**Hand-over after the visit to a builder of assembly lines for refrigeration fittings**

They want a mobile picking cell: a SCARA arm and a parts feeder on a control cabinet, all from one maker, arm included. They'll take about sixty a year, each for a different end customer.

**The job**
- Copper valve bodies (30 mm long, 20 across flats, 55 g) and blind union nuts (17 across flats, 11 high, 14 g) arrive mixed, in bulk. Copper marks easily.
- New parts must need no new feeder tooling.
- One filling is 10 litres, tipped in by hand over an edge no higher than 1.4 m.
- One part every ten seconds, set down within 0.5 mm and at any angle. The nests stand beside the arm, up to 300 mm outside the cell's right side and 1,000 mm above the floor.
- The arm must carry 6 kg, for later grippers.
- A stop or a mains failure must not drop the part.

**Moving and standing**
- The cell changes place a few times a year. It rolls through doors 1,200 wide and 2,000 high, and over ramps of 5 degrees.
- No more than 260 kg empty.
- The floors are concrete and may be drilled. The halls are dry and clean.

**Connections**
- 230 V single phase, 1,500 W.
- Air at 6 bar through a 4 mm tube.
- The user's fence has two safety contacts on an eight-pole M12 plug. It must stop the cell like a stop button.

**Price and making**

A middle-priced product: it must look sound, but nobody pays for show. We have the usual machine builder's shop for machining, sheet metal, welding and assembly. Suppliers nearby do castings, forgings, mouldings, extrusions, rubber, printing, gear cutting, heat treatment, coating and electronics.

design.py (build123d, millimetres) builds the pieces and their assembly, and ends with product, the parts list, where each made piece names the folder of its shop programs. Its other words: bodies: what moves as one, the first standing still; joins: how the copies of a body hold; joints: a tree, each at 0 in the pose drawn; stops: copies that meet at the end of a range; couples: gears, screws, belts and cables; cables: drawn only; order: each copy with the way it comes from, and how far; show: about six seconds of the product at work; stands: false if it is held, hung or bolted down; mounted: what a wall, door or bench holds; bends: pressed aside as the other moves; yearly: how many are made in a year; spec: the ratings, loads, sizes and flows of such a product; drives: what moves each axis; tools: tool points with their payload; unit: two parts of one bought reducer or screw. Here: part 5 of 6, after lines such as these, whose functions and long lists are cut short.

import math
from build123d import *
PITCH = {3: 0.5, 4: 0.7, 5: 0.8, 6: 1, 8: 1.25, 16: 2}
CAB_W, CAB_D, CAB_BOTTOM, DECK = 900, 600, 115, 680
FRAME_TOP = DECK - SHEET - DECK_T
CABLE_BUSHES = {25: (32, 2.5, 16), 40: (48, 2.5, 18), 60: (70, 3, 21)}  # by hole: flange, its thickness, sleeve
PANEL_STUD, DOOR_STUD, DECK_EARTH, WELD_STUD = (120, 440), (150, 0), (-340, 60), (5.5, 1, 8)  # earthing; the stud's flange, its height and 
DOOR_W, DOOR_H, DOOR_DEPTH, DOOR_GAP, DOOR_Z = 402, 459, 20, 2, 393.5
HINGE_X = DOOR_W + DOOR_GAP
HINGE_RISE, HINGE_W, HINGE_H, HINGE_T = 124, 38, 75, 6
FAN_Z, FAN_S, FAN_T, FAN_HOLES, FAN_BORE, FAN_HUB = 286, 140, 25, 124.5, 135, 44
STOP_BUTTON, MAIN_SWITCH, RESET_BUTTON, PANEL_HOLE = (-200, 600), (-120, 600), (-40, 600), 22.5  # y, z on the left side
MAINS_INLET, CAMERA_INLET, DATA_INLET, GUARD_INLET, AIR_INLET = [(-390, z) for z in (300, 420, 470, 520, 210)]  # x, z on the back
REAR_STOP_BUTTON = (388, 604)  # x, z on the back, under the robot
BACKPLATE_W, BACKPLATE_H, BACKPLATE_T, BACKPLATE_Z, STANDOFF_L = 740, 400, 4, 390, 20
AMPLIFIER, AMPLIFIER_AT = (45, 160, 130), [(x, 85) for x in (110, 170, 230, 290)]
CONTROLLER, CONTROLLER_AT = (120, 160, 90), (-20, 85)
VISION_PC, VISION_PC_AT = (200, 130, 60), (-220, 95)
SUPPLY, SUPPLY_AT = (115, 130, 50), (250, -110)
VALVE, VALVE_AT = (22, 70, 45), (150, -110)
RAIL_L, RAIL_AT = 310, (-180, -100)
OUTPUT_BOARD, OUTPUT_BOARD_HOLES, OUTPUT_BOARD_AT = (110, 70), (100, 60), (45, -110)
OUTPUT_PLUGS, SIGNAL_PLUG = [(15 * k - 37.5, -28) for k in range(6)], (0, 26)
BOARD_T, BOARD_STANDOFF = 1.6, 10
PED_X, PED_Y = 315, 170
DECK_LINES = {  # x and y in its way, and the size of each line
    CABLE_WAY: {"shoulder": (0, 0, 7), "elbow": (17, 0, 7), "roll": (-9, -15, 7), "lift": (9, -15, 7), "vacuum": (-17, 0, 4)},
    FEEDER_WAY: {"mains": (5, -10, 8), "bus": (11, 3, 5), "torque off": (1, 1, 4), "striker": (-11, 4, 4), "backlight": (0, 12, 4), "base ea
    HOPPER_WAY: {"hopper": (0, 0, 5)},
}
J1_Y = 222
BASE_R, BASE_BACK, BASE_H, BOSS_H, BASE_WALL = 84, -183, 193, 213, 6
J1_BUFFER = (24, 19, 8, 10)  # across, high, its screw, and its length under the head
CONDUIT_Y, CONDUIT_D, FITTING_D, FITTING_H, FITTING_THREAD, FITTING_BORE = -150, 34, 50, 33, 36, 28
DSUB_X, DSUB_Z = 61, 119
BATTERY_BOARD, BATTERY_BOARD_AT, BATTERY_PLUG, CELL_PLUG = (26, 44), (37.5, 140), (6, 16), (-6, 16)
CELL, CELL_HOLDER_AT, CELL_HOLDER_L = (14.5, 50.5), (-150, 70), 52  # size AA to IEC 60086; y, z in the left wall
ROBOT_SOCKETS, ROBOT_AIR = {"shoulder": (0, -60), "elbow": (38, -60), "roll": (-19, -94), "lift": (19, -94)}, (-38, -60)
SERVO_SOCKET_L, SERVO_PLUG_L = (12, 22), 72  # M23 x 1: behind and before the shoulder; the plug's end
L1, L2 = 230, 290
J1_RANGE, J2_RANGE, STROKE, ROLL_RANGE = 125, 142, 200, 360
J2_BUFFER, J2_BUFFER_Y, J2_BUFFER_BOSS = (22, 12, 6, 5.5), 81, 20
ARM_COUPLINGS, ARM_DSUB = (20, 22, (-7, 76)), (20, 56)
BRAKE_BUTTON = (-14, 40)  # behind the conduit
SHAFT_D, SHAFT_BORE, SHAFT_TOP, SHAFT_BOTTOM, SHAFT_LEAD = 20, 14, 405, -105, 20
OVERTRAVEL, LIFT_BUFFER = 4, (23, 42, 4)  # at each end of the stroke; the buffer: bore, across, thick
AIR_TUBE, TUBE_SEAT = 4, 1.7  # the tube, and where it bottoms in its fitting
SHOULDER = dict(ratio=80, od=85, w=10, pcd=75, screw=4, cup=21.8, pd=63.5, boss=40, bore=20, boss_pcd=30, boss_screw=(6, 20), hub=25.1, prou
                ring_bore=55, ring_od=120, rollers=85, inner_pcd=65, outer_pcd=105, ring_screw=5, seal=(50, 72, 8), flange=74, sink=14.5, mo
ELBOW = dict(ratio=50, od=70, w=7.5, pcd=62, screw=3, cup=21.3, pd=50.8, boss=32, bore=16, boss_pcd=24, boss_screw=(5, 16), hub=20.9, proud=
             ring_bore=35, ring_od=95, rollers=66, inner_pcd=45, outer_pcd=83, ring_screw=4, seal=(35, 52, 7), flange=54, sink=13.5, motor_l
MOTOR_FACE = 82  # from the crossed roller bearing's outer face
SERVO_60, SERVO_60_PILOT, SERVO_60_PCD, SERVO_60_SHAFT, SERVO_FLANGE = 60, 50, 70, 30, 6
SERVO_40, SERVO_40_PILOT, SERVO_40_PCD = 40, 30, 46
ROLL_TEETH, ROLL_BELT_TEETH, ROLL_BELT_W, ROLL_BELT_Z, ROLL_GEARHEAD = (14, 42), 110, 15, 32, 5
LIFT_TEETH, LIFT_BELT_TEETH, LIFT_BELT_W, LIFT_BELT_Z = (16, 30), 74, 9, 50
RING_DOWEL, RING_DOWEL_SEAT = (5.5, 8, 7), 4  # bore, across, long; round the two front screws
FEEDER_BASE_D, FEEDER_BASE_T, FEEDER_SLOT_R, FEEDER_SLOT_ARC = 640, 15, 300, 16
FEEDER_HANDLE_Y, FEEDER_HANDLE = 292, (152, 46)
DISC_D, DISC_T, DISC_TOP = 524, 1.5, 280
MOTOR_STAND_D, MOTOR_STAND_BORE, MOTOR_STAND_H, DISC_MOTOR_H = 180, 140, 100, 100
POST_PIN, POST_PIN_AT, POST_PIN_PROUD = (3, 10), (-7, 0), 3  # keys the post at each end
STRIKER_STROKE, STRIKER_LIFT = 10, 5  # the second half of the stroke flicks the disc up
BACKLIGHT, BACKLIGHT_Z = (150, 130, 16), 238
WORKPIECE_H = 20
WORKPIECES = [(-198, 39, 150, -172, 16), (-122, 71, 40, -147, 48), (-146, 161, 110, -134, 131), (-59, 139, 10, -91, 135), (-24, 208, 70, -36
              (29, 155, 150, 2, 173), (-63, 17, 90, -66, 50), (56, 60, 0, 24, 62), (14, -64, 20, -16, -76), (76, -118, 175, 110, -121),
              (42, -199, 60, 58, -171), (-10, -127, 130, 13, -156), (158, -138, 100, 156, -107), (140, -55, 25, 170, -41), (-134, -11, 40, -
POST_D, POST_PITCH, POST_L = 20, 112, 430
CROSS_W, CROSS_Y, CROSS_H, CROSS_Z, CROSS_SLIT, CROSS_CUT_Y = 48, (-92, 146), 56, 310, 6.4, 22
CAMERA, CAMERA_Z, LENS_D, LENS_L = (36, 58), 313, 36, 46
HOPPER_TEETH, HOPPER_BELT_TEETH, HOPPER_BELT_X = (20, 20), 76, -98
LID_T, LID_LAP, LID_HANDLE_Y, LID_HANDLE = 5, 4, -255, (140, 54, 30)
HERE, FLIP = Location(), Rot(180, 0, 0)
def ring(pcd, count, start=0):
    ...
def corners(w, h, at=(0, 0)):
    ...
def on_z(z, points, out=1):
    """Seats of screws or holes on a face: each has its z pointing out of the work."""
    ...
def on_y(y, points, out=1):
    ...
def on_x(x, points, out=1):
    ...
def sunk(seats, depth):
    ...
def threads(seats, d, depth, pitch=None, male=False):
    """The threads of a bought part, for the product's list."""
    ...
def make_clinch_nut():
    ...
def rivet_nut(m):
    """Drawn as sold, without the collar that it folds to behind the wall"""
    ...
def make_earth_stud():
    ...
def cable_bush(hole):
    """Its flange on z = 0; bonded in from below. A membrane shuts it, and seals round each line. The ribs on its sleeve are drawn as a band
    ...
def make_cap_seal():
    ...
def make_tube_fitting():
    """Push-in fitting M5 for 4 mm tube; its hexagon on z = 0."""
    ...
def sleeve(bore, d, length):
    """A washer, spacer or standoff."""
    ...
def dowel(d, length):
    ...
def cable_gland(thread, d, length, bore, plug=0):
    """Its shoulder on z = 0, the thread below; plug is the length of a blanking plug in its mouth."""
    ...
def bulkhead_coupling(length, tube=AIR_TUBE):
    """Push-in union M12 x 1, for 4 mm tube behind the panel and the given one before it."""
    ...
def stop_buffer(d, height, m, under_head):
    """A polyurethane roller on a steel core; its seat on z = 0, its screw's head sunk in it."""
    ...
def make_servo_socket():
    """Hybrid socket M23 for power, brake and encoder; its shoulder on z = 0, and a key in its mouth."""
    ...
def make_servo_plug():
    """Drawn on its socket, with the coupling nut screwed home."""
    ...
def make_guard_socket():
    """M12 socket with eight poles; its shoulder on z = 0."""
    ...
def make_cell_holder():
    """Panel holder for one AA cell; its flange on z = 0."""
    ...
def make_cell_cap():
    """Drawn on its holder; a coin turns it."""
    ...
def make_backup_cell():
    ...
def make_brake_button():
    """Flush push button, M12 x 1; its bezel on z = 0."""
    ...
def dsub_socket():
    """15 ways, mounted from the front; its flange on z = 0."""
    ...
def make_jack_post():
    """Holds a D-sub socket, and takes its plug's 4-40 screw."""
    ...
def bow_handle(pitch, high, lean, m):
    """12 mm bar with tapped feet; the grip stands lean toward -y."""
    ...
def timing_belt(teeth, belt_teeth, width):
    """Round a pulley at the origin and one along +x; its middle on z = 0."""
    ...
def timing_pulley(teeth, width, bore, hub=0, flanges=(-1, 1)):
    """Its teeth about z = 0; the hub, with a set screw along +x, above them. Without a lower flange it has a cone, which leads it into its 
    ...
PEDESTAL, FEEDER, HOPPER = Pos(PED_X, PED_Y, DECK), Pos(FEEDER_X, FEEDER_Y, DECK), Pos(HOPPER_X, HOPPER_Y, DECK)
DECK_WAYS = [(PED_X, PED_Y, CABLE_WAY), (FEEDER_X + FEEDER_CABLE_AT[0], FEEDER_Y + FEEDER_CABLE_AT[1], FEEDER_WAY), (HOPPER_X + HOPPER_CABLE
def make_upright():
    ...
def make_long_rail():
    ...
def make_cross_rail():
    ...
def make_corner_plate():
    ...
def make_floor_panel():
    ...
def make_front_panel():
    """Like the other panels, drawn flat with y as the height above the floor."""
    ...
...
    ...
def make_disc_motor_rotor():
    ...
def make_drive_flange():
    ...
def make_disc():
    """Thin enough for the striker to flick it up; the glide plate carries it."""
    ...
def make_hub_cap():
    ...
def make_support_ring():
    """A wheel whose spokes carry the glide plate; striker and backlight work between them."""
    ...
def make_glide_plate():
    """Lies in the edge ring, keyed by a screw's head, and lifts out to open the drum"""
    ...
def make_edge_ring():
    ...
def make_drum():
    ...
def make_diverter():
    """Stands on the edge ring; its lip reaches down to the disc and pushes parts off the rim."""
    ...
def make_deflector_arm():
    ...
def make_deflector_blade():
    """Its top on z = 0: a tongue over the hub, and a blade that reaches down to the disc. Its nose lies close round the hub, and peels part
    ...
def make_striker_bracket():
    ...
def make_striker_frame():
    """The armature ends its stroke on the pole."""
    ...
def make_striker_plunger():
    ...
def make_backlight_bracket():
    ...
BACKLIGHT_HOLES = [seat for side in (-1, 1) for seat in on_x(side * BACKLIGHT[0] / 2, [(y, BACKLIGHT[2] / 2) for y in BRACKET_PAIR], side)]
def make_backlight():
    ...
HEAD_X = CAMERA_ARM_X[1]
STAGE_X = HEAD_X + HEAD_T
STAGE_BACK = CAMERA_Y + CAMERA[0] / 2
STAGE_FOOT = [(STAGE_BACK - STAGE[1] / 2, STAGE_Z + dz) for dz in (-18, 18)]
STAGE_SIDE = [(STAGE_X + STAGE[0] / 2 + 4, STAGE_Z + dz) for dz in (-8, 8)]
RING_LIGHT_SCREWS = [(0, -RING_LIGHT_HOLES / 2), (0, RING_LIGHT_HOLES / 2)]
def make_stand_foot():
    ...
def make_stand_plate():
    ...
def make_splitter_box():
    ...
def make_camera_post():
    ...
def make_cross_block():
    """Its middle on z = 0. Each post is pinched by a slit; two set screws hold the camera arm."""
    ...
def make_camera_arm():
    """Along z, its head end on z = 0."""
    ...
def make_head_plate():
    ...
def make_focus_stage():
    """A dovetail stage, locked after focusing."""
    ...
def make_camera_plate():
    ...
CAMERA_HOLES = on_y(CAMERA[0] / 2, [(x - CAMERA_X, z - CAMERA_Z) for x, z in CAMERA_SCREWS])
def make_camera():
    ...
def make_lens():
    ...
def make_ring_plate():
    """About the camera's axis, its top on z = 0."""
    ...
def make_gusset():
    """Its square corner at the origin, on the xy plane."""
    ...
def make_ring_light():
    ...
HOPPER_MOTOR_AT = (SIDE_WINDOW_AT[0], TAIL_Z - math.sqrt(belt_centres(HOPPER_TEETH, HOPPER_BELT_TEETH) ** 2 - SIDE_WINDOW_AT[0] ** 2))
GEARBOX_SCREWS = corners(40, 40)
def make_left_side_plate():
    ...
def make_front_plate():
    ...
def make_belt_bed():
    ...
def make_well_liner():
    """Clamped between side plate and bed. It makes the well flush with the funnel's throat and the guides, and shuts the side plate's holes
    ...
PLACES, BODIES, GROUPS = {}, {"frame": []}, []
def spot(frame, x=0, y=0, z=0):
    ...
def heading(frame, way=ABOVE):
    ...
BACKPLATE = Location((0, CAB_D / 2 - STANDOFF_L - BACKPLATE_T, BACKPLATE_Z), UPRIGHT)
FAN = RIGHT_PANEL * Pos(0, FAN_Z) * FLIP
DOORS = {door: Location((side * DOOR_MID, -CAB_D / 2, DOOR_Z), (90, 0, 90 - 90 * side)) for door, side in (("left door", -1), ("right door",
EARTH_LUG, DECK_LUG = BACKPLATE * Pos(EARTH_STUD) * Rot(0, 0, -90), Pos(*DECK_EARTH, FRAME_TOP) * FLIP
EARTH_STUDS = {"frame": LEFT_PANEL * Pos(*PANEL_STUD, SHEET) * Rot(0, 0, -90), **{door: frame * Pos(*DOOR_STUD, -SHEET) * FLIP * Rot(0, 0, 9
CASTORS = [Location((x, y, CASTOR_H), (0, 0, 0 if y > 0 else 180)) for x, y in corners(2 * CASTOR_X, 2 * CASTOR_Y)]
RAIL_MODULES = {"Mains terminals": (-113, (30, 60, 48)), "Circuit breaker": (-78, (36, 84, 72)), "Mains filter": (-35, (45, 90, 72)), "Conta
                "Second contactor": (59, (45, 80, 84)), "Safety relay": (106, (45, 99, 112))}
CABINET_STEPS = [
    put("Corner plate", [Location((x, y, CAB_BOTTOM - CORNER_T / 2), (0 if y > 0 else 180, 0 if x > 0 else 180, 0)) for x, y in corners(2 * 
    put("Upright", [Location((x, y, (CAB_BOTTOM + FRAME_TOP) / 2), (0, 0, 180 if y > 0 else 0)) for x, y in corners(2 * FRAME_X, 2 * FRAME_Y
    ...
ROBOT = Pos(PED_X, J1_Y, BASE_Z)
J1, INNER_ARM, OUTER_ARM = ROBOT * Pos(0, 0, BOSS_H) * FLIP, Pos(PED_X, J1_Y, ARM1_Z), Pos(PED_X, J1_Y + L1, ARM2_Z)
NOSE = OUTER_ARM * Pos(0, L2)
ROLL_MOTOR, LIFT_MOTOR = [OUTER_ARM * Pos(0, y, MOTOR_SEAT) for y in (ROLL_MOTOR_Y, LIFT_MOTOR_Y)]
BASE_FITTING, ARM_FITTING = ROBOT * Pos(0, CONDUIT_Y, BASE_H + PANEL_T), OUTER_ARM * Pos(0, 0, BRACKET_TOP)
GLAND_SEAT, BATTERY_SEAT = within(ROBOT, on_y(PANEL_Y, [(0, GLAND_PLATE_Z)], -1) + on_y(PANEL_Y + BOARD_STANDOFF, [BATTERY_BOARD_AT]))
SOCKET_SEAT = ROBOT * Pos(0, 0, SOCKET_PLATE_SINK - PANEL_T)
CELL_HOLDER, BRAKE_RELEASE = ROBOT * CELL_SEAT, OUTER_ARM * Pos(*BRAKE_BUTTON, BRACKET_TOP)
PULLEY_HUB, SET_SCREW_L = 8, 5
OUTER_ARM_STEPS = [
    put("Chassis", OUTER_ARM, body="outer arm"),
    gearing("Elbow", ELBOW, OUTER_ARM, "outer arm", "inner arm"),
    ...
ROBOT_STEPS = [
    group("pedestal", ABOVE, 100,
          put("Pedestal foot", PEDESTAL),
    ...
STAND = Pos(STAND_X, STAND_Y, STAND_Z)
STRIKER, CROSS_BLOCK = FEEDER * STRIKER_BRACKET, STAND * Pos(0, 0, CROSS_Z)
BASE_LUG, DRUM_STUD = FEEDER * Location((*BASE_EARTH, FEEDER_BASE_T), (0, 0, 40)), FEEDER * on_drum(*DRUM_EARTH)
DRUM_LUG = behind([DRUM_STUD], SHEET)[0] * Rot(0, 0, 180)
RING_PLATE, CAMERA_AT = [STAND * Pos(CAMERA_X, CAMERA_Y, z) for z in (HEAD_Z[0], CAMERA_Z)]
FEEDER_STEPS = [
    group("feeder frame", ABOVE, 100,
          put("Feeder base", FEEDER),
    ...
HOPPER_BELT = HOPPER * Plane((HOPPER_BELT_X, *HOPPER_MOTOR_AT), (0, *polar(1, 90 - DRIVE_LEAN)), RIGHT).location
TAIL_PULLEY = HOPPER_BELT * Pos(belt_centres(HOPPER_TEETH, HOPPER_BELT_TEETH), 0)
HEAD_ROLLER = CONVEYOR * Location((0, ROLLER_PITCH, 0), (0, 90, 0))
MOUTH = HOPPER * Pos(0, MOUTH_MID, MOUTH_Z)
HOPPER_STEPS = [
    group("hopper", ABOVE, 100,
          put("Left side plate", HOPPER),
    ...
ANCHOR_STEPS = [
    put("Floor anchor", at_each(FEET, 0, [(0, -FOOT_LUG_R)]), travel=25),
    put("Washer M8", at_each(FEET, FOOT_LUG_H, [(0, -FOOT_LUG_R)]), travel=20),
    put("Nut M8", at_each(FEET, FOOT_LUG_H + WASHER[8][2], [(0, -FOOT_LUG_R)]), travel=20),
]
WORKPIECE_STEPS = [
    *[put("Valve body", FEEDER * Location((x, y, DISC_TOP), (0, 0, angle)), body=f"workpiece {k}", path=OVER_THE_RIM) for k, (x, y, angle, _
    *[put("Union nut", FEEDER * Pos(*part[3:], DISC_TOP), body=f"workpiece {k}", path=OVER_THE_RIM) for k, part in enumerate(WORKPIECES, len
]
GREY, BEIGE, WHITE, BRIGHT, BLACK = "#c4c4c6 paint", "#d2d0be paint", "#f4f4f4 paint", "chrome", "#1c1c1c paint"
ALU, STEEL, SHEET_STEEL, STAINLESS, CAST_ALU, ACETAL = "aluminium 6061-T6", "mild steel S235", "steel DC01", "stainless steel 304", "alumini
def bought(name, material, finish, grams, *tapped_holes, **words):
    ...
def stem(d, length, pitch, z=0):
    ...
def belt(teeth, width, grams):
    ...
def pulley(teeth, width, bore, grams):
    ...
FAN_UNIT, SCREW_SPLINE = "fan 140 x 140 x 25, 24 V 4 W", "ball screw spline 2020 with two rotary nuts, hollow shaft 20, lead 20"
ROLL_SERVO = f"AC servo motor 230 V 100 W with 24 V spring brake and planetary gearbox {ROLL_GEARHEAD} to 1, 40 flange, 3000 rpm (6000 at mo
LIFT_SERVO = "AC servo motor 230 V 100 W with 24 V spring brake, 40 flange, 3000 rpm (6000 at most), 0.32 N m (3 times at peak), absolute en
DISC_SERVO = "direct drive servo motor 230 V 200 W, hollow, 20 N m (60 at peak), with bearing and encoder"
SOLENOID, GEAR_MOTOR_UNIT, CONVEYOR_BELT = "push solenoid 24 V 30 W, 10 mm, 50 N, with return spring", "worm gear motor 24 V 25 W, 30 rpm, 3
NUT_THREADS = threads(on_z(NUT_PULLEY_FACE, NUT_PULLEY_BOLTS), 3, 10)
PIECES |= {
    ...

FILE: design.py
    "Spline nut": bought(SCREW_SPLINE, "bearing steel 100Cr6", "steel", 420, NUT_THREADS),
    "Screw nut": bought(SCREW_SPLINE, "bearing steel 100Cr6", "steel", 300, NUT_THREADS),
    "Spline nut bearing": bought(SCREW_SPLINE, "bearing steel 100Cr6", "steel", 170),
    "Screw nut bearing": bought(SCREW_SPLINE, "bearing steel 100Cr6", "steel", 170),
    "Roll motor": bought(ROLL_SERVO, "steel", BLACK, 730),
    "Roll rotor": bought(ROLL_SERVO, "steel", "steel", 190),
    "Lift motor": bought(LIFT_SERVO, "steel", BLACK, 470),
    "Lift rotor": bought(LIFT_SERVO, "steel", "steel", 130),
    "Roll motor pulley": pulley(ROLL_TEETH[0], ROLL_BELT_W, 10, 18),
    "Spline nut pulley": pulley(ROLL_TEETH[1], ROLL_BELT_W, 24, 135),
    "Lift motor pulley": pulley(LIFT_TEETH[0], LIFT_BELT_W, 8, 17),
    "Screw nut pulley": pulley(LIFT_TEETH[1], LIFT_BELT_W, 24, 40),
    "Hopper pulley": pulley(HOPPER_TEETH[0], 15, 12, 36),
    "Roll belt": belt(ROLL_BELT_TEETH, ROLL_BELT_W, 30),
    "Lift belt": belt(LIFT_BELT_TEETH, LIFT_BELT_W, 13),
    "Hopper belt": belt(HOPPER_BELT_TEETH, 15, 21),
    "Collar": bought("clamping collar 20 x 42 x 14", "steel", "blackened steel", 110, threads(sunk([COLLAR_SCREW], 5.75), 4, 12)),
    "Suction cup": bought("vacuum suction cup 10 mm, flat, nitrile, M5 male, 2.6 N", "rubber NBR", "#3a3a3c rubber", 2.3, stem(5, 4.5, PITCH[5], 4.5)),
    "Feeder handle": bought("bow handle 152, M6", STAINLESS, "stainless steel", 200, threads(on_z(0, [(side * FEEDER_HANDLE[0] / 2, 0) for side in (-1, 1)], -1), 6, 14)),
    "Lid handle": bought("cranked bow handle 140, M6", "aluminium", WHITE, 75, threads(on_z(0, [(side * LID_HANDLE[0] / 2, 0) for side in (-1, 1)], -1), 6, 14)),
    "Disc motor": bought(DISC_SERVO, "steel", BLACK, 4200),
    "Disc rotor": bought(DISC_SERVO, "steel", "steel", 2600, threads(on_z(DISC_MOTOR_H, DRIVE_FLANGE_BOLTS), 6, 10)),
    "Striker coil": bought(SOLENOID, "steel", "zinc steel", 480, threads(on_z(0, [(0, y) for y in BRACKET_PAIR], -1), 4, 9)),
    "Striker plunger": bought(SOLENOID, "steel", "steel", 60),
    "Backlight": bought("backlight 150 x 130 with white LEDs, 24 V 8 W", "aluminium", BLACK, 350, threads(BACKLIGHT_HOLES, 4, 9)),
    "Valve body": bought("copper valve body", "copper", "copper", 55),
    "Union nut": bought("blind union nut", "steel", "nickel", 14, prop=True),
    "Splitter box": bought("splitter box for the supply of camera and light, 24 V", "PBT-GF30", "#e8e010 plastic", 45),
    "Focus stage": bought("dovetail focusing stage 44 x 60 with lock", "aluminium", "aluminium", 260, threads(on_x(STAGE_X, STAGE_FOOT, -1) + on_y(STAGE_BACK, STAGE_SIDE), 4, 9)),
    "Camera": bought("GigE camera, 5 megapixels, C-mount, 24 V 3 W", "aluminium", BLACK, 110, threads(CAMERA_HOLES, 3, 8), threads([FLIP], 25.4, 6, 0.794)),
    "Lens": bought("C-mount lens 12 mm", "aluminium", BLACK, 80, stem(25.4, 4, 0.794, 4)),
    "Ring light": bought("ring light 134 with white LEDs, 24 V 9 W", "aluminium", BLACK, 280, threads(on_z(0, RING_LIGHT_SCREWS), 4, 9)),
    "Hopper motor": bought(GEAR_MOTOR_UNIT, "steel", "#8a7a30 paint", 1300, threads(on_z(0, GEARBOX_SCREWS, -1), 4, 10)),
    "Hopper motor shaft": bought(GEAR_MOTOR_UNIT, "steel", "steel", 150),
    "Conveyor belt": bought(CONVEYOR_BELT, "rubber", "#2a2a2c rubber", 280),
}


def every(*names):
    return [f"{name}-{k}" for name in names for k in range(1, len(PLACES[name]) + 1)]


def where(copy):
    name, number = copy.rsplit("-", 1)
    return PLACES[name][int(number) - 1]


def joined(how, copies, others, count=1):
    """Each copy with the nearest of the others."""
    return [[copy, other, how] for copy in copies for other in sorted(others, key=lambda o: (where(o).position - where(copy).position).length)[:count]]


def pairs(how, *names):
    return [[f"{a}-1", f"{b}-1", how] for a, b in names]


CROSS_RAILS = every("Cross rail")
JOINS = [
    *joined("weld", every("Corner plate"), every("Upright")),
    *joined("weld", every("Corner plate"), every("Long rail")),
    *joined("weld", every("Long rail") + CROSS_RAILS[0:2] + CROSS_RAILS[3:5], every("Upright"), 2),
    *joined("weld", CROSS_RAILS[2::3], every("Long rail"), 2),
    *joined("weld", every("Floor panel", "Front panel", "Back panel"), every("Long rail")[:2], 1),
    *joined("weld", every("Front panel", "Back panel", "Left panel", "Right panel"), every("Upright"), 2),
    *[[stud, sheet, "weld"] for stud, sheet in zip(every("Earth stud"), every("Left panel", "Door"))],
    *joined("crimp", every("Rivet nut M5"), every("Upright")),
    *joined("crimp", every("Rivet nut M6"), every("Long rail")),
    *joined("glue", every(*[f"Cable bush {d}" for d in CABLE_BUSHES]), every("Deck plate")),
    *joined("press", every("Standoff M6x20"), every("Back panel")),
    *joined("press", every("Standoff M3x10"), every("Backplate", "Connector panel")),
    *joined("press", every("Clinch nut"), every("Harness bracket")),
    *joined("snap", every(*RAIL_MODULES), every("Mounting rail")),
    *joined("snap", every("Door pull"), every("Door")),
    *joined("press", every("Dowel 8x24"), every("Pedestal head")),
    *joined("press", every("Dowel 3x10"), every("Centre post")),
    *[[buffer, seat, "glue"] for buffer, seat in zip(every("Lift buffer"), every("Nose cone", "Stop sleeve"))],
    *joined("clamp", every("Collar"), every("Tool shaft")),
    *joined("clamp", every("Camera post"), every("Cross block")),
    *joined("weld", every("Gusset"), every("Ring plate")),
    *joined("weld", every("Lid corner"), every("Funnel rim")),
    *joined("press", every("Bearing inner ring")[:2], every("Tail roller")),
    *pairs("rests", ("Glide plate", "Support ring")),
    *pairs("glue", ("Deck skin", "Deck plate")),
    *pairs("weld", ("Pedestal column", "Pedestal foot"), ("Pedestal column", "Pedestal head")),
    *pairs("weld", *[(f"Funnel {side}", f"Funnel {other}") for side in ("left", "right") for other in ("front", "back", "rim")]),
    *pairs("press", ("Cap seal", "Arm cap"), ("Cap seal", "Inner arm"), ("Shoulder seal", "Shoulder gear case"), ("Elbow seal", "Chassis")),
]


def joint(name, kind, on, frame, moves=None, **words):
    return {"name": name, "type": kind, "on": on, "moves": moves or name, "at": spot(frame), "axis": heading(frame), **words}


SWEPT = {8: 45, 23: 40}  # the workpieces that the deflector leads outward in one step of the disc, and how far

def way_off(k, place):
    """A workpiece is lifted off the disc, or pushed across it."""
    return Plane(place.position, z_dir=place.position - (FEEDER * Pos(0, 0, DISC_TOP)).position).location if k in SWEPT else place


JOINTS = [
    joint("shoulder", "hinge", "frame", INNER_ARM, "inner arm", range=[-J1_RANGE, J1_RANGE]),
    joint("elbow", "hinge", "inner arm", OUTER_ARM, "outer arm", range=[-J2_RANGE, J2_RANGE]),
    joint("roll", "hinge", "outer arm", NOSE, "spline nut", range=[-ROLL_RANGE, ROLL_RANGE]),
    joint("lift", "slide", "spline nut", NOSE, "shaft", range=[-STROKE, 0]),
    joint("shoulder rotor", "hinge", "frame", ROBOT),
    joint("elbow rotor", "hinge", "outer arm", OUTER_ARM),
    joint("roll rotor", "hinge", "outer arm", ROLL_MOTOR),
    joint("lift rotor", "hinge", "outer arm", LIFT_MOTOR),
    joint("screw nut", "hinge", "outer arm", NOSE),
    joint("disc", "hinge", "frame", FEEDER),
    *[joint(f"workpiece {k}", "slide", "disc", way_off(k, where(copy)), range=[0, SWEPT.get(k, 60)], loose=True) for k, copy in enumerate(every("Valve body", "Union nut"), 1)],
    joint("striker", "slide", "frame", STRIKER, range=[0, STRIKER_STROKE]),
    joint("hopper", "hinge", "frame", HOPPER_BELT, "hopper shaft"),
    joint("tail roller", "hinge", "frame", TAIL_PULLEY),
    joint("head roller", "hinge", "frame", HEAD_ROLLER),
    joint("lid", "slide", "frame", MOUTH, range=[0, 100], loose=True),
    joint("fan", "hinge", "frame", FAN),
    *[joint(door, "hinge", "frame", frame * Location((HINGE_X - DOOR_MID, 0, HINGE_T), (-90, 0, 0)), range=[0, 180], holds_by="hand") for door, frame in DOORS.items()],
    *[joint(f"castor {k}", "hinge", "frame", castor) for k, castor in enumerate(CASTORS, 1)],
    *[joint(f"wheel {k}", "hinge", f"castor {k}", castor * CASTOR_AXLE) for k, castor in enumerate(CASTORS, 1)],
]


DISC_STEP = -45  # clockwise past hopper, striker and camera; each step takes what the camera has seen out from under it, to the arm
PICK = (FEEDER * Rot(0, 0, DISC_STEP) * Pos(*WORKPIECES[3][:2], DISC_TOP + WORKPIECE_H)).position


def arm_over(point):
    """The angles of shoulder and elbow that bring the tool over a point."""
    x, y = point.X - PED_X, point.Y - J1_Y
    elbow = math.acos((x ** 2 + y ** 2 - L1 ** 2 - L2 ** 2) / (2 * L1 * L2))
    shoulder = math.atan2(-x, y) - math.atan2(L2 * math.sin(elbow), L1 + L2 * math.cos(elbow))
    return {"shoulder": round(math.degrees(shoulder), 1), "elbow": round(math.degrees(elbow), 1)}



POWER, SIGNAL, LOW_VOLTS, EARTH, AIR = "black rubber", "grey rubber", "#303030 rubber", "green rubber", "clear"
CONDUIT_ARCH = [(74, 1358), (89, 1473), (110, 1563), (147, 1645), (203, 1708), (271, 1732), (344, 1724), (407, 1683), (443, 1629)]  # y, z
LANES = ring(17, 8)  # side by side in the conduit


def run(frame, *points, body="frame"):
    return [(body, (frame * Pos(*p)).position) for p in points]


def tangents(spots):
    ways = [(b - a).normalized() for a, b in zip(spots, spots[1:])]
    return [(a + b).normalized() for a, b in zip(ways[:1] + ways, ways + ways[-1:])]


def cable(d, finish, *runs):
    bodies, spots = zip(*sum(runs, []))
    return {"d": d, "finish": finish, "through": [[body, [round(v, 1) for v in p], [round(v, 3) for v in way]] for body, p, way in zip(bodies, spots, tangents(spots))]}


def conduit(lane=(0, 0), start=FITTING_H - 14):
    """From fitting to fitting, beginning at the given height in each."""
    lower, upper = [[(0, 0, z) for z in (start, FITTING_H + 10)]] * 2
    arch = [(PED_X, y, z) for y, z in CONDUIT_ARCH]
    bodies, spots = zip(*run(BASE_FITTING, *lower), *run(HERE, *arch[:4]), *run(HERE, *arch[4:], body="inner arm"), *run(ARM_FITTING, *upper[::-1], body="outer arm"))
    return [(body, p + Vector(lane[0], way.Z * lane[1], -way.Y * lane[1])) for body, p, way in zip(bodies, spots, tangents(spots))]


def socket(size, at, row):
    return at[0], at[1] + row * size[1] / 3, size[2] + 8


def terminal(name, side):
    x, (_, h, depth) = RAIL_MODULES[name]
    return RAIL_AT[0] + x, RAIL_AT[1] + side * (h / 4 + 12), 0.7 * depth


def board_terminal(k):
    x, y = [*OUTPUT_PLUGS, SIGNAL_PLUG][k]
    return OUTPUT_BOARD_AT[0] + x, OUTPUT_BOARD_AT[1] + y, BOARD_STANDOFF - BACKPLATE_T + BOARD_T


def lead_out(end, high=150):
    """Straight out of a terminal on the backplate, until clear of its neighbours."""
    return run(BACKPLATE, end, (*end[:2], max(high, end[2] + 6)))


def jumper(d, finish, a, b, high=0):
    high = max(high, a[2] + 6, b[2] + 6)
    apex = (a[0] + b[0]) / 2, (a[1] + b[1]) / 2, high + min(math.dist(a[:2], b[:2]) / 2, 50)
    return cable(d, finish, lead_out(a, high), run(BACKPLATE, apex), lead_out(b, high)[::-1])


def through_deck(end, line, finish, *runs):
    """From a terminal on the backplate up through its hole in one of the deck's membranes."""
    x, y, d = next((x + DECK_LINES[way][line][0], y + DECK_LINES[way][line][1], DECK_LINES[way][line][2]) for x, y, way in DECK_WAYS if line in DECK_LINES[way])
    return cable(d, finish, lead_out(end), run(HERE, ((end[0] + x) / 2, min(y, 90) - 20, 540), (x, y, 625), (x, y, FRAME_TOP - 5), (x, y, DECK + 5), (x, y, DECK + 20)), *runs)


def up_the_pedestal(end, line, finish, at, tail):
    return through_deck(end, line, finish, run(SOCKET_SEAT, (*at, -tail - 60), (*at, -tail)))


def from_socket(at, z=SERVO_SOCKET_L[0]):
    return run(SOCKET_SEAT, (*at, z), (*at, z + 20))


def to_outer_arm(lane):
    return run(ROBOT, (lane[0], lane[1] - 115, 105)) + conduit(lane, -16)


def on_arm(*points):
    return run(OUTER_ARM, *points, body="outer arm")


def to_switch(end, at, dz=0):
    y, z = at
    return lead_out(end) + run(HERE, (-300, y + 70, z + dz - 40), (-375, y, z + dz), (45 - CAB_W / 2, y, z + dz))


def to_back_wall(end, at, depth, *between):
    """To something that reaches so far in from the back wall."""
    x, z = at
    return lead_out(end) + run(BACKPLATE, *between) + run(HERE, (x, CAB_D / 2 - depth - 40, z), (x, CAB_D / 2 - depth, z))


def into_lug(lug, body="frame", z=0):
    return run(lug, (45, 0, z + 10), (28, 0, z + 2.1), (11, 0, z + 2.1), body=body)


def earth_wire(*runs):
    """From the earth terminal on the rail."""
    return cable(3, EARTH, lead_out(terminal("Mains terminals", -1), 60), *runs)


def to_door(door, side):
    """Along the side, and up to the stud in a loop that lets the door swing."""
    return run(HERE, (side * 300, 0, 240), (side * 390, -170, 240), (side * 395, -240, DOOR_Z - 80), (side * 380, -240, DOOR_Z), (side * 360, -240, DOOR_Z + side * 80)) + into_lug(EARTH_STUDS[door], door, WELD_STUD[1])


def amplifier(k, row):
    return socket(AMPLIFIER, AMPLIFIER_AT[k], row)


def air_line(k, lane):
    """The last stretch of a tube, into a coupling on the arm from below."""
    x, y = corners(*ARM_COUPLINGS)[k]
    return on_arm((2 * lane[0] + x / 2, y / 2 - 8, BRACKET_TOP - 32), (x, y - 14, BRACKET_TOP - 30), (x, y, BRACKET_TOP - 16))


def down_the_stand(x):
    """Along the camera arm, under the cross block, and tied to the back of the far post."""
    under, post = CROSS_Z - CROSS_H / 2 - 6, (x - 9, POST_PITCH / 2 + 12 + x)
    return run(STAND, (HEAD_X - 20, 148, CROSS_Z + x), (70, 130, CROSS_Z + x - 10), (40, 118 + x, under), (5, 98 + x, under), (*post, under - 35), (*post, 200), (*post, 110))


def into_splitter(x):
    return down_the_stand(x) + run(STAND, (x + 16, 72, 50), (x + 20, 44, 14), (x + 16, 24, 10))


def through_gland(at):
    """From the vision PC out through the back wall."""
    return run(BACKPLATE, (-330, at[1] + 25, 120), (*at, 40), (*at, -5), (*at, -55))


MOTOR_PLUG = BOSS_H - MOTOR_FACE - SHOULDER["motor_l"] + 13
MAINS_AT, CAMERA_CABLE_AT, DATA_AT, AIR_AT = [(x, z - BACKPLATE_Z) for x, z in (MAINS_INLET, CAMERA_INLET, DATA_INLET, AIR_INLET)]
ELBOW_PLUG = MOTOR_FACE + ELBOW["motor_l"] - 6
ROLL_PLUG, LIFT_PLUG = (8, ROLL_MOTOR_Y + 23, 191), (8, LIFT_MOTOR_Y + 23, 178)
TORQUE_OFF = 0.25  # the row of an amplifier's socket for its 24 V and both channels of safe torque off
DISC_SOCKETS = [(x, y, z + FEEDER_BASE_T) for row in (-1, 0, 1, TORQUE_OFF) for x, y, z in [socket(AMPLIFIER, DISC_AMPLIFIER_AT, row)]]
VACUUM_COUPLING = corners(*ARM_COUPLINGS)[3]

CABLES = [
    cable(CONDUIT_D, "#262626 rubber", conduit()),
    # mains
    cable(10, POWER, run(BACKPLATE, (*MAINS_AT, -70), (*MAINS_AT, 50), (-345, -95, 110)), lead_out((terminal("Mains terminals", 0)[0], RAIL_AT[1], 48), 56)[::-1]),
    cable(6, POWER, to_switch(terminal("Mains terminals", 1), MAIN_SWITCH, 4)),
    cable(6, POWER, to_switch(terminal("Circuit breaker", 1), MAIN_SWITCH, -4)),
    jumper(6, POWER, terminal("Circuit breaker", -1), terminal("Mains filter", -1)),
    jumper(6, POWER, terminal("Mains filter", 1), terminal("Contactor", 1)),
    jumper(6, POWER, terminal("Mains filter", 1), socket(SUPPLY, SUPPLY_AT, 1), 120),
    jumper(6, POWER, terminal("Contactor", -1), terminal("Second contactor", -1)),
    jumper(6, POWER, terminal("Second contactor", 1), amplifier(0, 1), 150),
    *[jumper(6, POWER, amplifier(k, 1), amplifier(k + 1, 1)) for k in range(3)],
    earth_wire(run(EARTH_LUG, (95, 25, 70)), into_lug(EARTH_LUG)),
    earth_wire(run(HERE, (-390, 150, 290)), into_lug(EARTH_STUDS["frame"], z=WELD_STUD[1])),
    earth_wire(run(HERE, (-250, 90, 300), (-250, 60, 600)), into_lug(DECK_LUG)),
    *[earth_wire(to_door(door, side)) for door, side in zip(DOORS, (-1, 1))],
    through_deck(terminal("Mains terminals", -1), "base earth", EARTH, run(FEEDER, (-20, -152, 50)), into_lug(BASE_LUG)),
    through_deck(terminal("Mains terminals", -1), "drum earth", EARTH, run(FEEDER, (-50, -160, 80), (-160, -150, 130), (-225, -105, 145)), into_lug(DRUM_LUG)),
    # 24 V, stop circuit and bus
    jumper(4, LOW_VOLTS, socket(SUPPLY, SUPPLY_AT, 0), socket(CONTROLLER, CONTROLLER_AT, -1), 120),
    jumper(4, LOW_VOLTS, socket(SUPPLY, SUPPLY_AT, 0), socket(VISION_PC, VISION_PC_AT, -1), 150),
    jumper(4, LOW_VOLTS, socket(SUPPLY, SUPPLY_AT, -1), terminal("Safety relay", -1)),
    cable(4, LOW_VOLTS, lead_out(socket(SUPPLY, SUPPLY_AT, -1), 90), run(HERE, (380, 130, FAN_Z - 20), (436, 100, FAN_Z), (436, FAN_S / 2, FAN_Z))),
    cable(5, SIGNAL, to_switch(terminal("Safety relay", 1), STOP_BUTTON)),
    cable(5, SIGNAL, to_back_wall(terminal("Safety relay", 1), REAR_STOP_BUTTON, 45, (150, -15, 190), (360, 90, 170))),
    cable(4, SIGNAL, to_switch(terminal("Safety relay", 1), RESET_BUTTON)),
    cable(6, SIGNAL, to_back_wall(terminal("Safety relay", 1), GUARD_INLET, 10, (-300, 40, 160))),
    *[jumper(5, SIGNAL, terminal("Safety relay", 1), terminal(name, 1), high) for name, high in (("Contactor", 100), ("Second contactor", 90))],
    jumper(5, SIGNAL, terminal("Safety relay", 1), socket(CONTROLLER, CONTROLLER_AT, -0.8), 120),
    jumper(5, SIGNAL, terminal("Safety relay", 1), amplifier(0, TORQUE_OFF), 150),
    *[jumper(5, SIGNAL, amplifier(k, TORQUE_OFF), amplifier(k + 1, TORQUE_OFF)) for k in range(3)],
    jumper(4, LOW_VOLTS, terminal("Safety relay", -1), board_terminal(0)),
    jumper(5, SIGNAL, socket(CONTROLLER, CONTROLLER_AT, -1), board_terminal(6)),
    jumper(5, SIGNAL, socket(CONTROLLER, CONTROLLER_AT, 1), socket(VISION_PC, VISION_PC_AT, 1)),
    jumper(5, SIGNAL, socket(CONTROLLER, CONTROLLER_AT, 0), amplifier(0, 0)),
    *[jumper(5, SIGNAL, amplifier(k, 0), amplifier(k + 1, 0)) for k in range(3)],
    jumper(4, LOW_VOLTS, board_terminal(4), socket(VALVE, VALVE_AT, -0.2), 75),
    jumper(4, LOW_VOLTS, board_terminal(5), socket(VALVE, VALVE_AT, 0)),
    jumper(4, SIGNAL, socket(VALVE, VALVE_AT, 0.2), socket(CONTROLLER, CONTROLLER_AT, -1.2), 110),
    # robot
    *[up_the_pedestal(amplifier(k, -1), axis, POWER, at, SERVO_PLUG_L) for k, (axis, at) in enumerate(ROBOT_SOCKETS.items())],
    cable(7, POWER, run(ROBOT, (*ROBOT_SOCKETS["shoulder"], SERVO_SOCKET_L[0]), (0, -54, MOTOR_PLUG - 6), (0, -SERVO_60 / 2 - 6, MOTOR_PLUG))),
    cable(7, POWER, from_socket(ROBOT_SOCKETS["elbow"]), to_outer_arm(LANES[4]), on_arm((-5, 20, 196), (0, 33, ELBOW_PLUG + 10), (0, 33, ELBOW_PLUG))),
    cable(7, POWER, from_socket(ROBOT_SOCKETS["roll"]), to_outer_arm(LANES[6]), on_arm((10, 28, 196), (24, 70, 188), (20, ROLL_MOTOR_Y + 10, 191), ROLL_PLUG)),
    cable(7, POWER, from_socket(ROBOT_SOCKETS["lift"]), to_outer_arm(LANES[0]), on_arm((26, 24, 190), (38, 80, 178), (28, 150, 178), LIFT_PLUG)),
    *[cable(3, LOW_VOLTS, on_arm((*BRAKE_BUTTON, BRACKET_TOP - 20), (-22, 46, 200), (-32, 80, z), (-26, y - 4, z), (-x, y, z))) for x, y, z in (ROLL_PLUG, LIFT_PLUG)],
    cable(3, LOW_VOLTS, run(CELL_HOLDER, (0, 0, -CELL_HOLDER_L), (0, 0, -CELL_HOLDER_L - 15)), run(BATTERY_SEAT, (CELL_PLUG[0], CELL_PLUG[1] + 15, 26), (*CELL_PLUG, 14), (*CELL_PLUG, BOARD_T))),
    cable(4, LOW_VOLTS, run(BATTERY_SEAT, (*BATTERY_PLUG, BOARD_T), (*BATTERY_PLUG, 20)), run(ROBOT, (30, -80, 70), (6, -46, MOTOR_PLUG + 4), (6, -SERVO_60 / 2 - 6, MOTOR_PLUG + 4))),  # it branches into the other three servo cables too
    cable(5, SIGNAL, run(ROBOT, (DSUB_X, PANEL_Y + 8, DSUB_Z - 10), (DSUB_X + 3, PANEL_Y + 30, DSUB_Z - 12), (35, -140, 125)), conduit(LANES[2], -16), on_arm((10, 10, 204), (20, 44, 210), (*ARM_DSUB, BRACKET_TOP - 8))),
    *[cable(AIR_TUBE, AIR, run(ROBOT, (x, PANEL_Y + 16, z), (x, PANEL_Y + 30, z)), conduit(lane, -16), air_line(k, lane)) for k, ((x, z), lane) in enumerate(zip(BASE_COUPLINGS, LANES[3::2]))],
    # vacuum: its last tube loops from the arm into the hollow shaft
    cable(AIR_TUBE, AIR, run(BACKPLATE, (*AIR_AT, 16 - STANDOFF_L - BACKPLATE_T), (*AIR_AT, 50), (-100, -185, 110)), lead_out(socket(VALVE, VALVE_AT, -1), 75)[::-1]),
    up_the_pedestal(socket(VALVE, VALVE_AT, 1), "vacuum", AIR, ROBOT_AIR, 26),
    cable(AIR_TUBE, AIR, from_socket(ROBOT_AIR, 16), to_outer_arm(LANES[1]), air_line(3, LANES[1])),
    cable(AIR_TUBE, AIR, on_arm((*VACUUM_COUPLING, BRACKET_TOP + 26), (*VACUUM_COUPLING, BRACKET_TOP + 60), (0, L2 - 110, SHAFT_TOP + 20)), run(NOSE, (0, 0, SHAFT_TOP + 6), (0, 0, SHAFT_TOP - 30), (0, 0, SHAFT_BOTTOM + TUBE_SEAT), body="shaft")),
    # feeder, hopper and camera
    through_deck(amplifier(0, 1), "mains", POWER, run(FEEDER, (15, -150, 150), (60, -175, 215), (*DISC_SOCKETS[0][:2], 170), DISC_SOCKETS[0])),
    through_deck(amplifier(3, 0), "bus", SIGNAL, run(FEEDER, (30, -135, 150), (70, -142, 205), (*DISC_SOCKETS[1][:2], 170), DISC_SOCKETS[1])),
    through_deck(amplifier(3, TORQUE_OFF), "torque off", SIGNAL, run(FEEDER, (18, -126, 150), (65, -128, 212), (*DISC_SOCKETS[3][:2], 170), DISC_SOCKETS[3])),
    cable(7, POWER, run(FEEDER, DISC_SOCKETS[2], (*DISC_SOCKETS[2][:2], 162), (70, -108, 192), (10, -110, 160), (0, -86, 149), (0, -78, 149))),
    through_deck(board_terminal(2), "striker", LOW_VOLTS, run(FEEDER, (-45, -145, 150)), run(STRIKER, (0, 55, 212), (0, 22, 220))),
    through_deck(socket(VISION_PC, VISION_PC_AT, 0), "backlight", LOW_VOLTS, run(FEEDER, (-62, -95, 150), (-100, -20, 200), (-90, 50, 246), (-90, BACKLIGHT_AT[1] - BACKLIGHT[1] / 2, 246))),
    through_deck(board_terminal(3), "hopper", LOW_VOLTS, run(HOPPER, (0, 34, 58), (-15, 40, HOPPER_MOTOR_AT[1] + 1))),
    cable(6, LOW_VOLTS, lead_out(socket(VISION_PC, VISION_PC_AT, 0), 90), through_gland(CAMERA_CABLE_AT), run(HERE, (-470, 370, 520), (-545, 325, 860)), run(STAND, (-75, 0, 6), (-30, 0, 8))),
    cable(4, LOW_VOLTS, run(CAMERA_AT, (-6, CAMERA[0] / 2, 6), (-6, 32, 6), (-40, 52, 4)), into_splitter(3)),
    cable(4, LOW_VOLTS, run(RING_PLATE, (-20, 64, -14), (-28, 80, -14), (-80, 70, 40)), into_splitter(-3)),
    cable(6, SIGNAL, run(CAMERA_AT, (6, CAMERA[0] / 2, 6), (6, 36, 6), (-36, 60, 6)), down_the_stand(9), run(STAND, (-12, 100, 30), (-30, 108, -60)), run(HERE, (-475, 410, 620)),
          through_gland(DATA_AT)[::-1], lead_out(socket(VISION_PC, VISION_PC_AT, 0.8), 90)[::-1]),
]

if __name__ == "__main__":
    assembly = Compound(children=[
        *[place * piece for piece in [make_corner_plate()] for place in PLACES["Corner plate"]],  # Corner plate
        *[place * piece for piece in [make_upright()] for place in PLACES["Upright"]],  # Upright
        *[place * piece for piece in [make_long_rail()] for place in PLACES["Long rail"]],  # Long rail
        *[place * piece for piece in [make_cross_rail()] for place in PLACES["Cross rail"]],  # Cross rail
        *[place * piece for piece in [make_floor_panel()] for place in PLACES["Floor panel"]],  # Floor panel
        *[place * piece for piece in [make_right_panel()] for place in PLACES["Right panel"]],  # Right panel
        *[place * piece for piece in [make_left_panel()] for place in PLACES["Left panel"]],  # Left panel
        *[place * piece for piece in [make_earth_stud()] for place in PLACES["Earth stud"]],  # Earth stud
        *[place * piece for piece in [make_front_panel()] for place in PLACES["Front panel"]],  # Front panel
        *[place * piece for piece in [make_back_panel()] for place in PLACES["Back panel"]],  # Back panel
        *[place * piece for piece in [sleeve(6, 8.7, STANDOFF_L)] for place in PLACES["Standoff M6x20"]],  # Standoff M6x20
        *[place * piece for piece in [rivet_nut(5)] for place in PLACES["Rivet nut M5"]],  # Rivet nut M5
        *[place * piece for piece in [rivet_nut(6)] for place in PLACES["Rivet nut M6"]],  # Rivet nut M6
        *[place * piece for piece in [make_earth_lug()] for place in PLACES["Earth lug"]],  # Earth lug
        *[place * piece for piece in [make_castor_plate()] for place in PLACES["Castor plate"]],  # Castor plate
        *[place * piece for piece in [make_castor_fork()] for place in PLACES["Castor fork"]],  # Castor fork
        *[place * piece for piece in [make_castor_wheel()] for place in PLACES["Castor wheel"]],  # Castor wheel
        *[place * piece for piece in [make_foot_stud()] for place in PLACES["Foot stud"]],  # Foot stud
        *[place * piece for piece in [make_foot_pad()] for place in PLACES["Foot pad"]],  # Foot pad
        *[place * piece for piece in [make_backplate()] for place in PLACES["Backplate"]],  # Backplate
        *[place * piece for piece in [sleeve(3, 4.2, BOARD_STANDOFF)] for place in PLACES["Standoff M3x10"]],  # Standoff M3x10
        *[place * piece for piece in [make_din_rail()] for place in PLACES["Mounting rail"]],  # Mounting rail
        *[place * piece for piece in [rail_module(*RAIL_MODULES["Mains terminals"][1])] for place in PLACES["Mains terminals"]],  # Mains terminals
        *[place * piece for piece in [rail_module(*RAIL_MODULES["Circuit breaker"][1])] for place in PLACES["Circuit breaker"]],  # Circuit breaker
        *[place * piece for piece in [rail_module(*RAIL_MODULES["Mains filter"][1])] for place in PLACES["Mains filter"]],  # Mains filter
        *[place * piece for piece in [rail_module(*RAIL_MODULES["Contactor"][1])] for place in PLACES["Contactor"]],  # Contactor
        *[place * piece for piece in [rail_module(*RAIL_MODULES["Second contactor"][1])] for place in PLACES["Second contactor"]],  # Second contactor
        *[place * piece for piece in [rail_module(*RAIL_MODULES["Safety relay"][1])] for place in PLACES["Safety relay"]],  # Safety relay
        *[place * piece for piece in [cased_unit(AMPLIFIER, 3)] for place in PLACES["Servo amplifier"]],  # Servo amplifier
        *[place * piece for piece in [cased_unit(CONTROLLER, 3)] for place in PLACES["Motion controller"]],  # Motion controller
        *[place * piece for piece in [cased_unit(VISION_PC, 3, fins=8)] for place in PLACES["Vision PC"]],  # Vision PC
        *[place * piece for piece in [cased_unit(SUPPLY, 3)] for place in PLACES["Power supply"]],  # Power supply
        *[place * piece for piece in [cased_unit(VALVE, 3)] for place in PLACES["Vacuum ejector"]],  # Vacuum ejector
        *[place * piece for piece in [make_output_board()] for place in PLACES["Output board"]],  # Output board
        *[place * piece for piece in [make_fan_frame()] for place in PLACES["Fan frame"]],  # Fan frame
        *[place * piece for piece in [make_fan_rotor()] for place in PLACES["Fan rotor"]],  # Fan rotor
        *[place * piece for piece in [make_fan_guard()] for place in PLACES["Fan guard"]],  # Fan guard
        *[place * piece for piece in [panel_switch("knob")] for place in PLACES["Main switch"]],  # Main switch
        *[place * piece for piece in [panel_switch("push")] for place in PLACES["Reset button"]],  # Reset button
        *[place * piece for piece in [panel_switch("mushroom")] for place in PLACES["Stop button"]],  # Stop button
        *[place * piece for piece in [cable_gland(20, 26, 26, 11)] for place in PLACES["Cabinet gland"]],  # Cabinet gland
        *[place * piece for piece in [make_guard_socket()] for place in PLACES["Guard socket"]],  # Guard socket
        *[place * piece for piece in [bulkhead_coupling(26)] for place in PLACES["Air coupling"]],  # Air coupling
        *[place * piece for piece in [make_door_catch()] for place in PLACES["Door catch"]],  # Door catch
        *[place * piece for piece in [make_deck_plate()] for place in PLACES["Deck plate"]],  # Deck plate
        *[place * piece for piece in [cable_bush(60)] for place in PLACES["Cable bush 60"]],  # Cable bush 60
        *[place * piece for piece in [cable_bush(40)] for place in PLACES["Cable bush 40"]],  # Cable bush 40
        *[place * piece for piece in [cable_bush(25)] for place in PLACES["Cable bush 25"]],  # Cable bush 25
        *[place * piece for piece in [make_deck_skin()] for place in PLACES["Deck skin"]],  # Deck skin
        *[place * piece for piece in [make_door()] for place in PLACES["Door"]],  # Door
        *[place * piece for piece in [make_door_pull()] for place in PLACES["Door pull"]],  # Door pull
        *[place * piece for piece in [hinge_leaf(True)] for place in PLACES["Hinge leaf"]],  # Hinge leaf
        *[place * piece for piece in [hinge_leaf(False)] for place in PLACES["Hinge flap"]],  # Hinge flap
        *[place * piece for piece in [make_chassis()] for place in PLACES["Chassis"]],  # Chassis
        *[place * piece for piece in [shaft_seal(ELBOW)] for place in PLACES["Elbow seal"]],  # Elbow seal
        *[place * piece for piece in [roller_ring(ELBOW, False)] for place in PLACES["Elbow outer ring"]],  # Elbow outer ring
        *[place * piece for piece in [roller_ring(ELBOW, True)] for place in PLACES["Elbow inner ring"]],  # Elbow inner ring
        *[place * piece for piece in [make_elbow_hub()] for place in PLACES["Elbow hub"]],  # Elbow hub
        *[place * piece for piece in [flexspline(ELBOW)] for place in PLACES["Elbow flexspline"]],  # Elbow flexspline
        *[place * piece for piece in [make_elbow_clamp_ring()] for place in PLACES["Elbow clamp ring"]],  # Elbow clamp ring
        *[place * piece for piece in [circular_spline(ELBOW)] for place in PLACES["Elbow circular spline"]],  # Elbow circular spline
        *[place * piece for piece in [wave_generator(ELBOW)] for place in PLACES["Elbow wave generator"]],  # Elbow wave generator
        *[place * piece for piece in [make_elbow_motor_flange()] for place in PLACES["Elbow motor flange"]],  # Elbow motor flange
        *[place * piece for piece in [servo_case(SERVO_60, SERVO_60_PILOT, SERVO_60_BOLTS, ELBOW["motor_l"])] for place in PLACES["Elbow motor"]],  # Elbow motor
        *[place * piece for piece in [joint_motor_rotor(ELBOW)] for place in PLACES["Elbow rotor"]],  # Elbow rotor
        *[place * piece for piece in [stop_buffer(*J2_BUFFER)] for place in PLACES["Elbow buffer"]],  # Elbow buffer
        *[place * piece for piece in [make_nut_bearing()] for place in PLACES["Spline nut bearing"]],  # Spline nut bearing
        *[place * piece for piece in [rotary_nut(53, True)] for place in PLACES["Spline nut"]],  # Spline nut
        *[place * piece for piece in [make_nose_cone()] for place in PLACES["Nose cone"]],  # Nose cone
        *[place * piece for piece in [sleeve(*LIFT_BUFFER)] for place in PLACES["Lift buffer"]],  # Lift buffer
        *[place * piece for piece in [nut_pulley(ROLL_TEETH[1], ROLL_BELT_W)] for place in PLACES["Spline nut pulley"]],  # Spline nut pulley
        *[place * piece for piece in [timing_belt(ROLL_TEETH, ROLL_BELT_TEETH, ROLL_BELT_W)] for place in PLACES["Roll belt"]],  # Roll belt
        *[place * piece for piece in [sleeve(*RING_DOWEL)] for place in PLACES["Ring dowel"]],  # Ring dowel
        *[place * piece for piece in [make_drive_plate()] for place in PLACES["Drive plate"]],  # Drive plate
        *[place * piece for piece in [make_nut_bearing()] for place in PLACES["Screw nut bearing"]],  # Screw nut bearing
        *[place * piece for piece in [rotary_nut(34, False)] for place in PLACES["Screw nut"]],  # Screw nut
        *[place * piece for piece in [nut_pulley(LIFT_TEETH[1], LIFT_BELT_W)] for place in PLACES["Screw nut pulley"]],  # Screw nut pulley

        *[place * piece for piece in [make_stop_sleeve()] for place in PLACES["Stop sleeve"]],  # Stop sleeve
        *[place * piece for piece in [timing_belt(LIFT_TEETH, LIFT_BELT_TEETH, LIFT_BELT_W)] for place in PLACES["Lift belt"]],  # Lift belt
        *[place * piece for piece in [make_motor_plate()] for place in PLACES["Motor plate"]],  # Motor plate
        *[place * piece for piece in [servo_case(SERVO_40, SERVO_40_PILOT, SERVO_40_BOLTS, 115)] for place in PLACES["Lift motor"]],  # Lift motor
        *[place * piece for piece in [belt_motor_rotor(8, 30, 3)] for place in PLACES["Lift rotor"]],  # Lift rotor
        *[place * piece for piece in [timing_pulley(LIFT_TEETH[0], LIFT_BELT_W, 8, PULLEY_HUB, [1])] for place in PLACES["Lift motor pulley"]],  # Lift motor pulley
        *[place * piece for piece in [servo_case(SERVO_40, SERVO_40_PILOT, SERVO_40_BOLTS, 128, 22)] for place in PLACES["Roll motor"]],  # Roll motor
        *[place * piece for piece in [belt_motor_rotor(10, 53, 22)] for place in PLACES["Roll rotor"]],  # Roll rotor
        *[place * piece for piece in [timing_pulley(ROLL_TEETH[0], ROLL_BELT_W, 10, PULLEY_HUB, [1])] for place in PLACES["Roll motor pulley"]],  # Roll motor pulley
        *[place * piece for piece in [make_tool_shaft()] for place in PLACES["Tool shaft"]],  # Tool shaft
        *[place * piece for piece in [make_collar()] for place in PLACES["Collar"]],  # Collar
        *[place * piece for piece in [make_tool_holder()] for place in PLACES["Tool holder"]],  # Tool holder
        *[place * piece for piece in [make_tube_fitting()] for place in PLACES["Tube fitting"]],  # Tube fitting
        *[place * piece for piece in [make_suction_cup()] for place in PLACES["Suction cup"]],  # Suction cup
        *[place * piece for piece in [make_harness_bracket()] for place in PLACES["Harness bracket"]],  # Harness bracket
        *[place * piece for piece in [make_clinch_nut()] for place in PLACES["Clinch nut"]],  # Clinch nut
        *[place * piece for piece in [make_conduit_fitting()] for place in PLACES["Conduit fitting"]],  # Conduit fitting
        *[place * piece for piece in [make_brake_button()] for place in PLACES["Brake button"]],  # Brake button
        *[place * piece for piece in [dsub_socket()] for place in PLACES["D-sub socket"]],  # D-sub socket
        *[place * piece for piece in [make_jack_post()] for place in PLACES["Jack post"]],  # Jack post
        *[place * piece for piece in [make_arm_cover()] for place in PLACES["Arm cover"]],  # Arm cover
        *[place * piece for piece in [make_pedestal_foot()] for place in PLACES["Pedestal foot"]],  # Pedestal foot
        *[place * piece for piece in [make_pedestal_column()] for place in PLACES["Pedestal column"]],  # Pedestal column
        *[place * piece for piece in [make_pedestal_head()] for place in PLACES["Pedestal head"]],  # Pedestal head
        *[place * piece for piece in [dowel(8, 24)] for place in PLACES["Dowel 8x24"]],  # Dowel 8x24
        *[place * piece for piece in [make_base()] for place in PLACES["Base"]],  # Base
        *[place * piece for piece in [make_socket_plate()] for place in PLACES["Socket plate"]],  # Socket plate
        *[place * piece for piece in [make_servo_socket()] for place in PLACES["Servo socket"]],  # Servo socket
        *[place * piece for piece in [make_cell_holder()] for place in PLACES["Cell holder"]],  # Cell holder
        *[place * piece for piece in [make_backup_cell()] for place in PLACES["Backup cell"]],  # Backup cell
        *[place * piece for piece in [make_cell_cap()] for place in PLACES["Cell cap"]],  # Cell cap
        *[place * piece for piece in [make_servo_plug()] for place in PLACES["Servo plug"]],  # Servo plug
        *[place * piece for piece in [make_shoulder_gear_case()] for place in PLACES["Shoulder gear case"]],  # Shoulder gear case
        *[place * piece for piece in [shaft_seal(SHOULDER)] for place in PLACES["Shoulder seal"]],  # Shoulder seal
        *[place * piece for piece in [roller_ring(SHOULDER, False)] for place in PLACES["Shoulder outer ring"]],  # Shoulder outer ring
        *[place * piece for piece in [roller_ring(SHOULDER, True)] for place in PLACES["Shoulder inner ring"]],  # Shoulder inner ring
        *[place * piece for piece in [make_shoulder_hub()] for place in PLACES["Shoulder hub"]],  # Shoulder hub
        *[place * piece for piece in [flexspline(SHOULDER)] for place in PLACES["Shoulder flexspline"]],  # Shoulder flexspline
        *[place * piece for piece in [make_shoulder_clamp_ring()] for place in PLACES["Shoulder clamp ring"]],  # Shoulder clamp ring
        *[place * piece for piece in [circular_spline(SHOULDER)] for place in PLACES["Shoulder circular spline"]],  # Shoulder circular spline
        *[place * piece for piece in [wave_generator(SHOULDER)] for place in PLACES["Shoulder wave generator"]],  # Shoulder wave generator
        *[place * piece for piece in [make_shoulder_motor_flange()] for place in PLACES["Shoulder motor flange"]],  # Shoulder motor flange
        *[place * piece for piece in [servo_case(SERVO_60, SERVO_60_PILOT, SERVO_60_BOLTS, SHOULDER["motor_l"])] for place in PLACES["Shoulder motor"]],  # Shoulder motor
        *[place * piece for piece in [joint_motor_rotor(SHOULDER)] for place in PLACES["Shoulder rotor"]],  # Shoulder rotor
        *[place * piece for piece in [make_connector_panel()] for place in PLACES["Connector panel"]],  # Connector panel
        *[place * piece for piece in [bulkhead_coupling(26)] for place in PLACES["Black coupling 4"]],  # Black coupling 4
        *[place * piece for piece in [bulkhead_coupling(26, 6)] for place in PLACES["Black coupling 6"]],  # Black coupling 6
        *[place * piece for piece in [make_battery_board()] for place in PLACES["Battery board"]],  # Battery board
        *[place * piece for piece in [make_gland_plate()] for place in PLACES["Gland plate"]],  # Gland plate
        *[place * piece for piece in [cable_gland(25, 32, 40, 14, plug=16)] for place in PLACES["Base gland"]],  # Base gland
        *[place * piece for piece in [make_inner_arm()] for place in PLACES["Inner arm"]],  # Inner arm
        *[place * piece for piece in [make_arm_underside()] for place in PLACES["Arm underside"]],  # Arm underside
        *[place * piece for piece in [stop_buffer(*J1_BUFFER)] for place in PLACES["Shoulder buffer"]],  # Shoulder buffer
        *[place * piece for piece in [make_arm_cap()] for place in PLACES["Arm cap"]],  # Arm cap
        *[place * piece for piece in [make_cap_seal()] for place in PLACES["Cap seal"]],  # Cap seal
        *[place * piece for piece in [make_feeder_base()] for place in PLACES["Feeder base"]],  # Feeder base
        *[place * piece for piece in [make_column()] for place in PLACES["Column"]],  # Column
        *[place * piece for piece in [make_motor_stand()] for place in PLACES["Motor stand"]],  # Motor stand
        *[place * piece for piece in [make_centre_post()] for place in PLACES["Centre post"]],  # Centre post
        *[place * piece for piece in [dowel(*POST_PIN)] for place in PLACES["Dowel 3x10"]],  # Dowel 3x10
        *[place * piece for piece in [bow_handle(*FEEDER_HANDLE, 0, 6)] for place in PLACES["Feeder handle"]],  # Feeder handle
        *[place * piece for piece in [make_disc_motor_case()] for place in PLACES["Disc motor"]],  # Disc motor
        *[place * piece for piece in [make_disc_motor_rotor()] for place in PLACES["Disc rotor"]],  # Disc rotor
        *[place * piece for piece in [make_drive_flange()] for place in PLACES["Drive flange"]],  # Drive flange
        *[place * piece for piece in [make_striker_bracket()] for place in PLACES["Striker bracket"]],  # Striker bracket
        *[place * piece for piece in [make_striker_frame()] for place in PLACES["Striker coil"]],  # Striker coil
        *[place * piece for piece in [make_striker_plunger()] for place in PLACES["Striker plunger"]],  # Striker plunger
        *[place * piece for piece in [make_backlight_bracket()] for place in PLACES["Backlight bracket"]],  # Backlight bracket
        *[place * piece for piece in [make_backlight()] for place in PLACES["Backlight"]],  # Backlight
        *[place * piece for piece in [make_support_ring()] for place in PLACES["Support ring"]],  # Support ring
        *[place * piece for piece in [make_edge_ring()] for place in PLACES["Edge ring"]],  # Edge ring
        *[place * piece for piece in [make_drum()] for place in PLACES["Drum"]],  # Drum
        *[place * piece for piece in [make_glide_plate()] for place in PLACES["Glide plate"]],  # Glide plate
        *[place * piece for piece in [make_disc()] for place in PLACES["Disc"]],  # Disc
        *[place * piece for piece in [make_hub_cap()] for place in PLACES["Hub cap"]],  # Hub cap
        *[place * piece for piece in [make_deflector_blade()] for place in PLACES["Deflector blade"]],  # Deflector blade
        *[place * piece for piece in [make_deflector_arm()] for place in PLACES["Deflector arm"]],  # Deflector arm
        *[place * piece for piece in [make_diverter()] for place in PLACES["Diverter"]],  # Diverter
        *[place * piece for piece in [make_stand_foot()] for place in PLACES["Stand foot"]],  # Stand foot
        *[place * piece for piece in [make_stand_plate()] for place in PLACES["Stand plate"]],  # Stand plate
        *[place * piece for piece in [make_splitter_box()] for place in PLACES["Splitter box"]],  # Splitter box
        *[place * piece for piece in [make_camera_post()] for place in PLACES["Camera post"]],  # Camera post
        *[place * piece for piece in [make_cross_block()] for place in PLACES["Cross block"]],  # Cross block
        *[place * piece for piece in [make_head_plate()] for place in PLACES["Head plate"]],  # Head plate
        *[place * piece for piece in [make_camera_arm()] for place in PLACES["Camera arm"]],  # Camera arm
        *[place * piece for piece in [make_focus_stage()] for place in PLACES["Focus stage"]],  # Focus stage
        *[place * piece for piece in [make_camera_plate()] for place in PLACES["Camera plate"]],  # Camera plate
        *[place * piece for piece in [make_camera()] for place in PLACES["Camera"]],  # Camera
        *[place * piece for piece in [make_lens()] for place in PLACES["Lens"]],  # Lens
        *[place * piece for piece in [make_ring_plate()] for place in PLACES["Ring plate"]],  # Ring plate
        *[place * piece for piece in [make_gusset()] for place in PLACES["Gusset"]],  # Gusset
        *[place * piece for piece in [make_ring_light()] for place in PLACES["Ring light"]],  # Ring light
        *[place * piece for piece in [make_left_side_plate()] for place in PLACES["Left side plate"]],  # Left side plate
        *[place * piece for piece in [make_front_plate()] for place in PLACES["Front plate"]],  # Front plate
        *[place * piece for piece in [make_well_liner()] for place in PLACES["Well liner"]],  # Well liner
        *[place * piece for piece in [make_belt_bed()] for place in PLACES["Belt bed"]],  # Belt bed
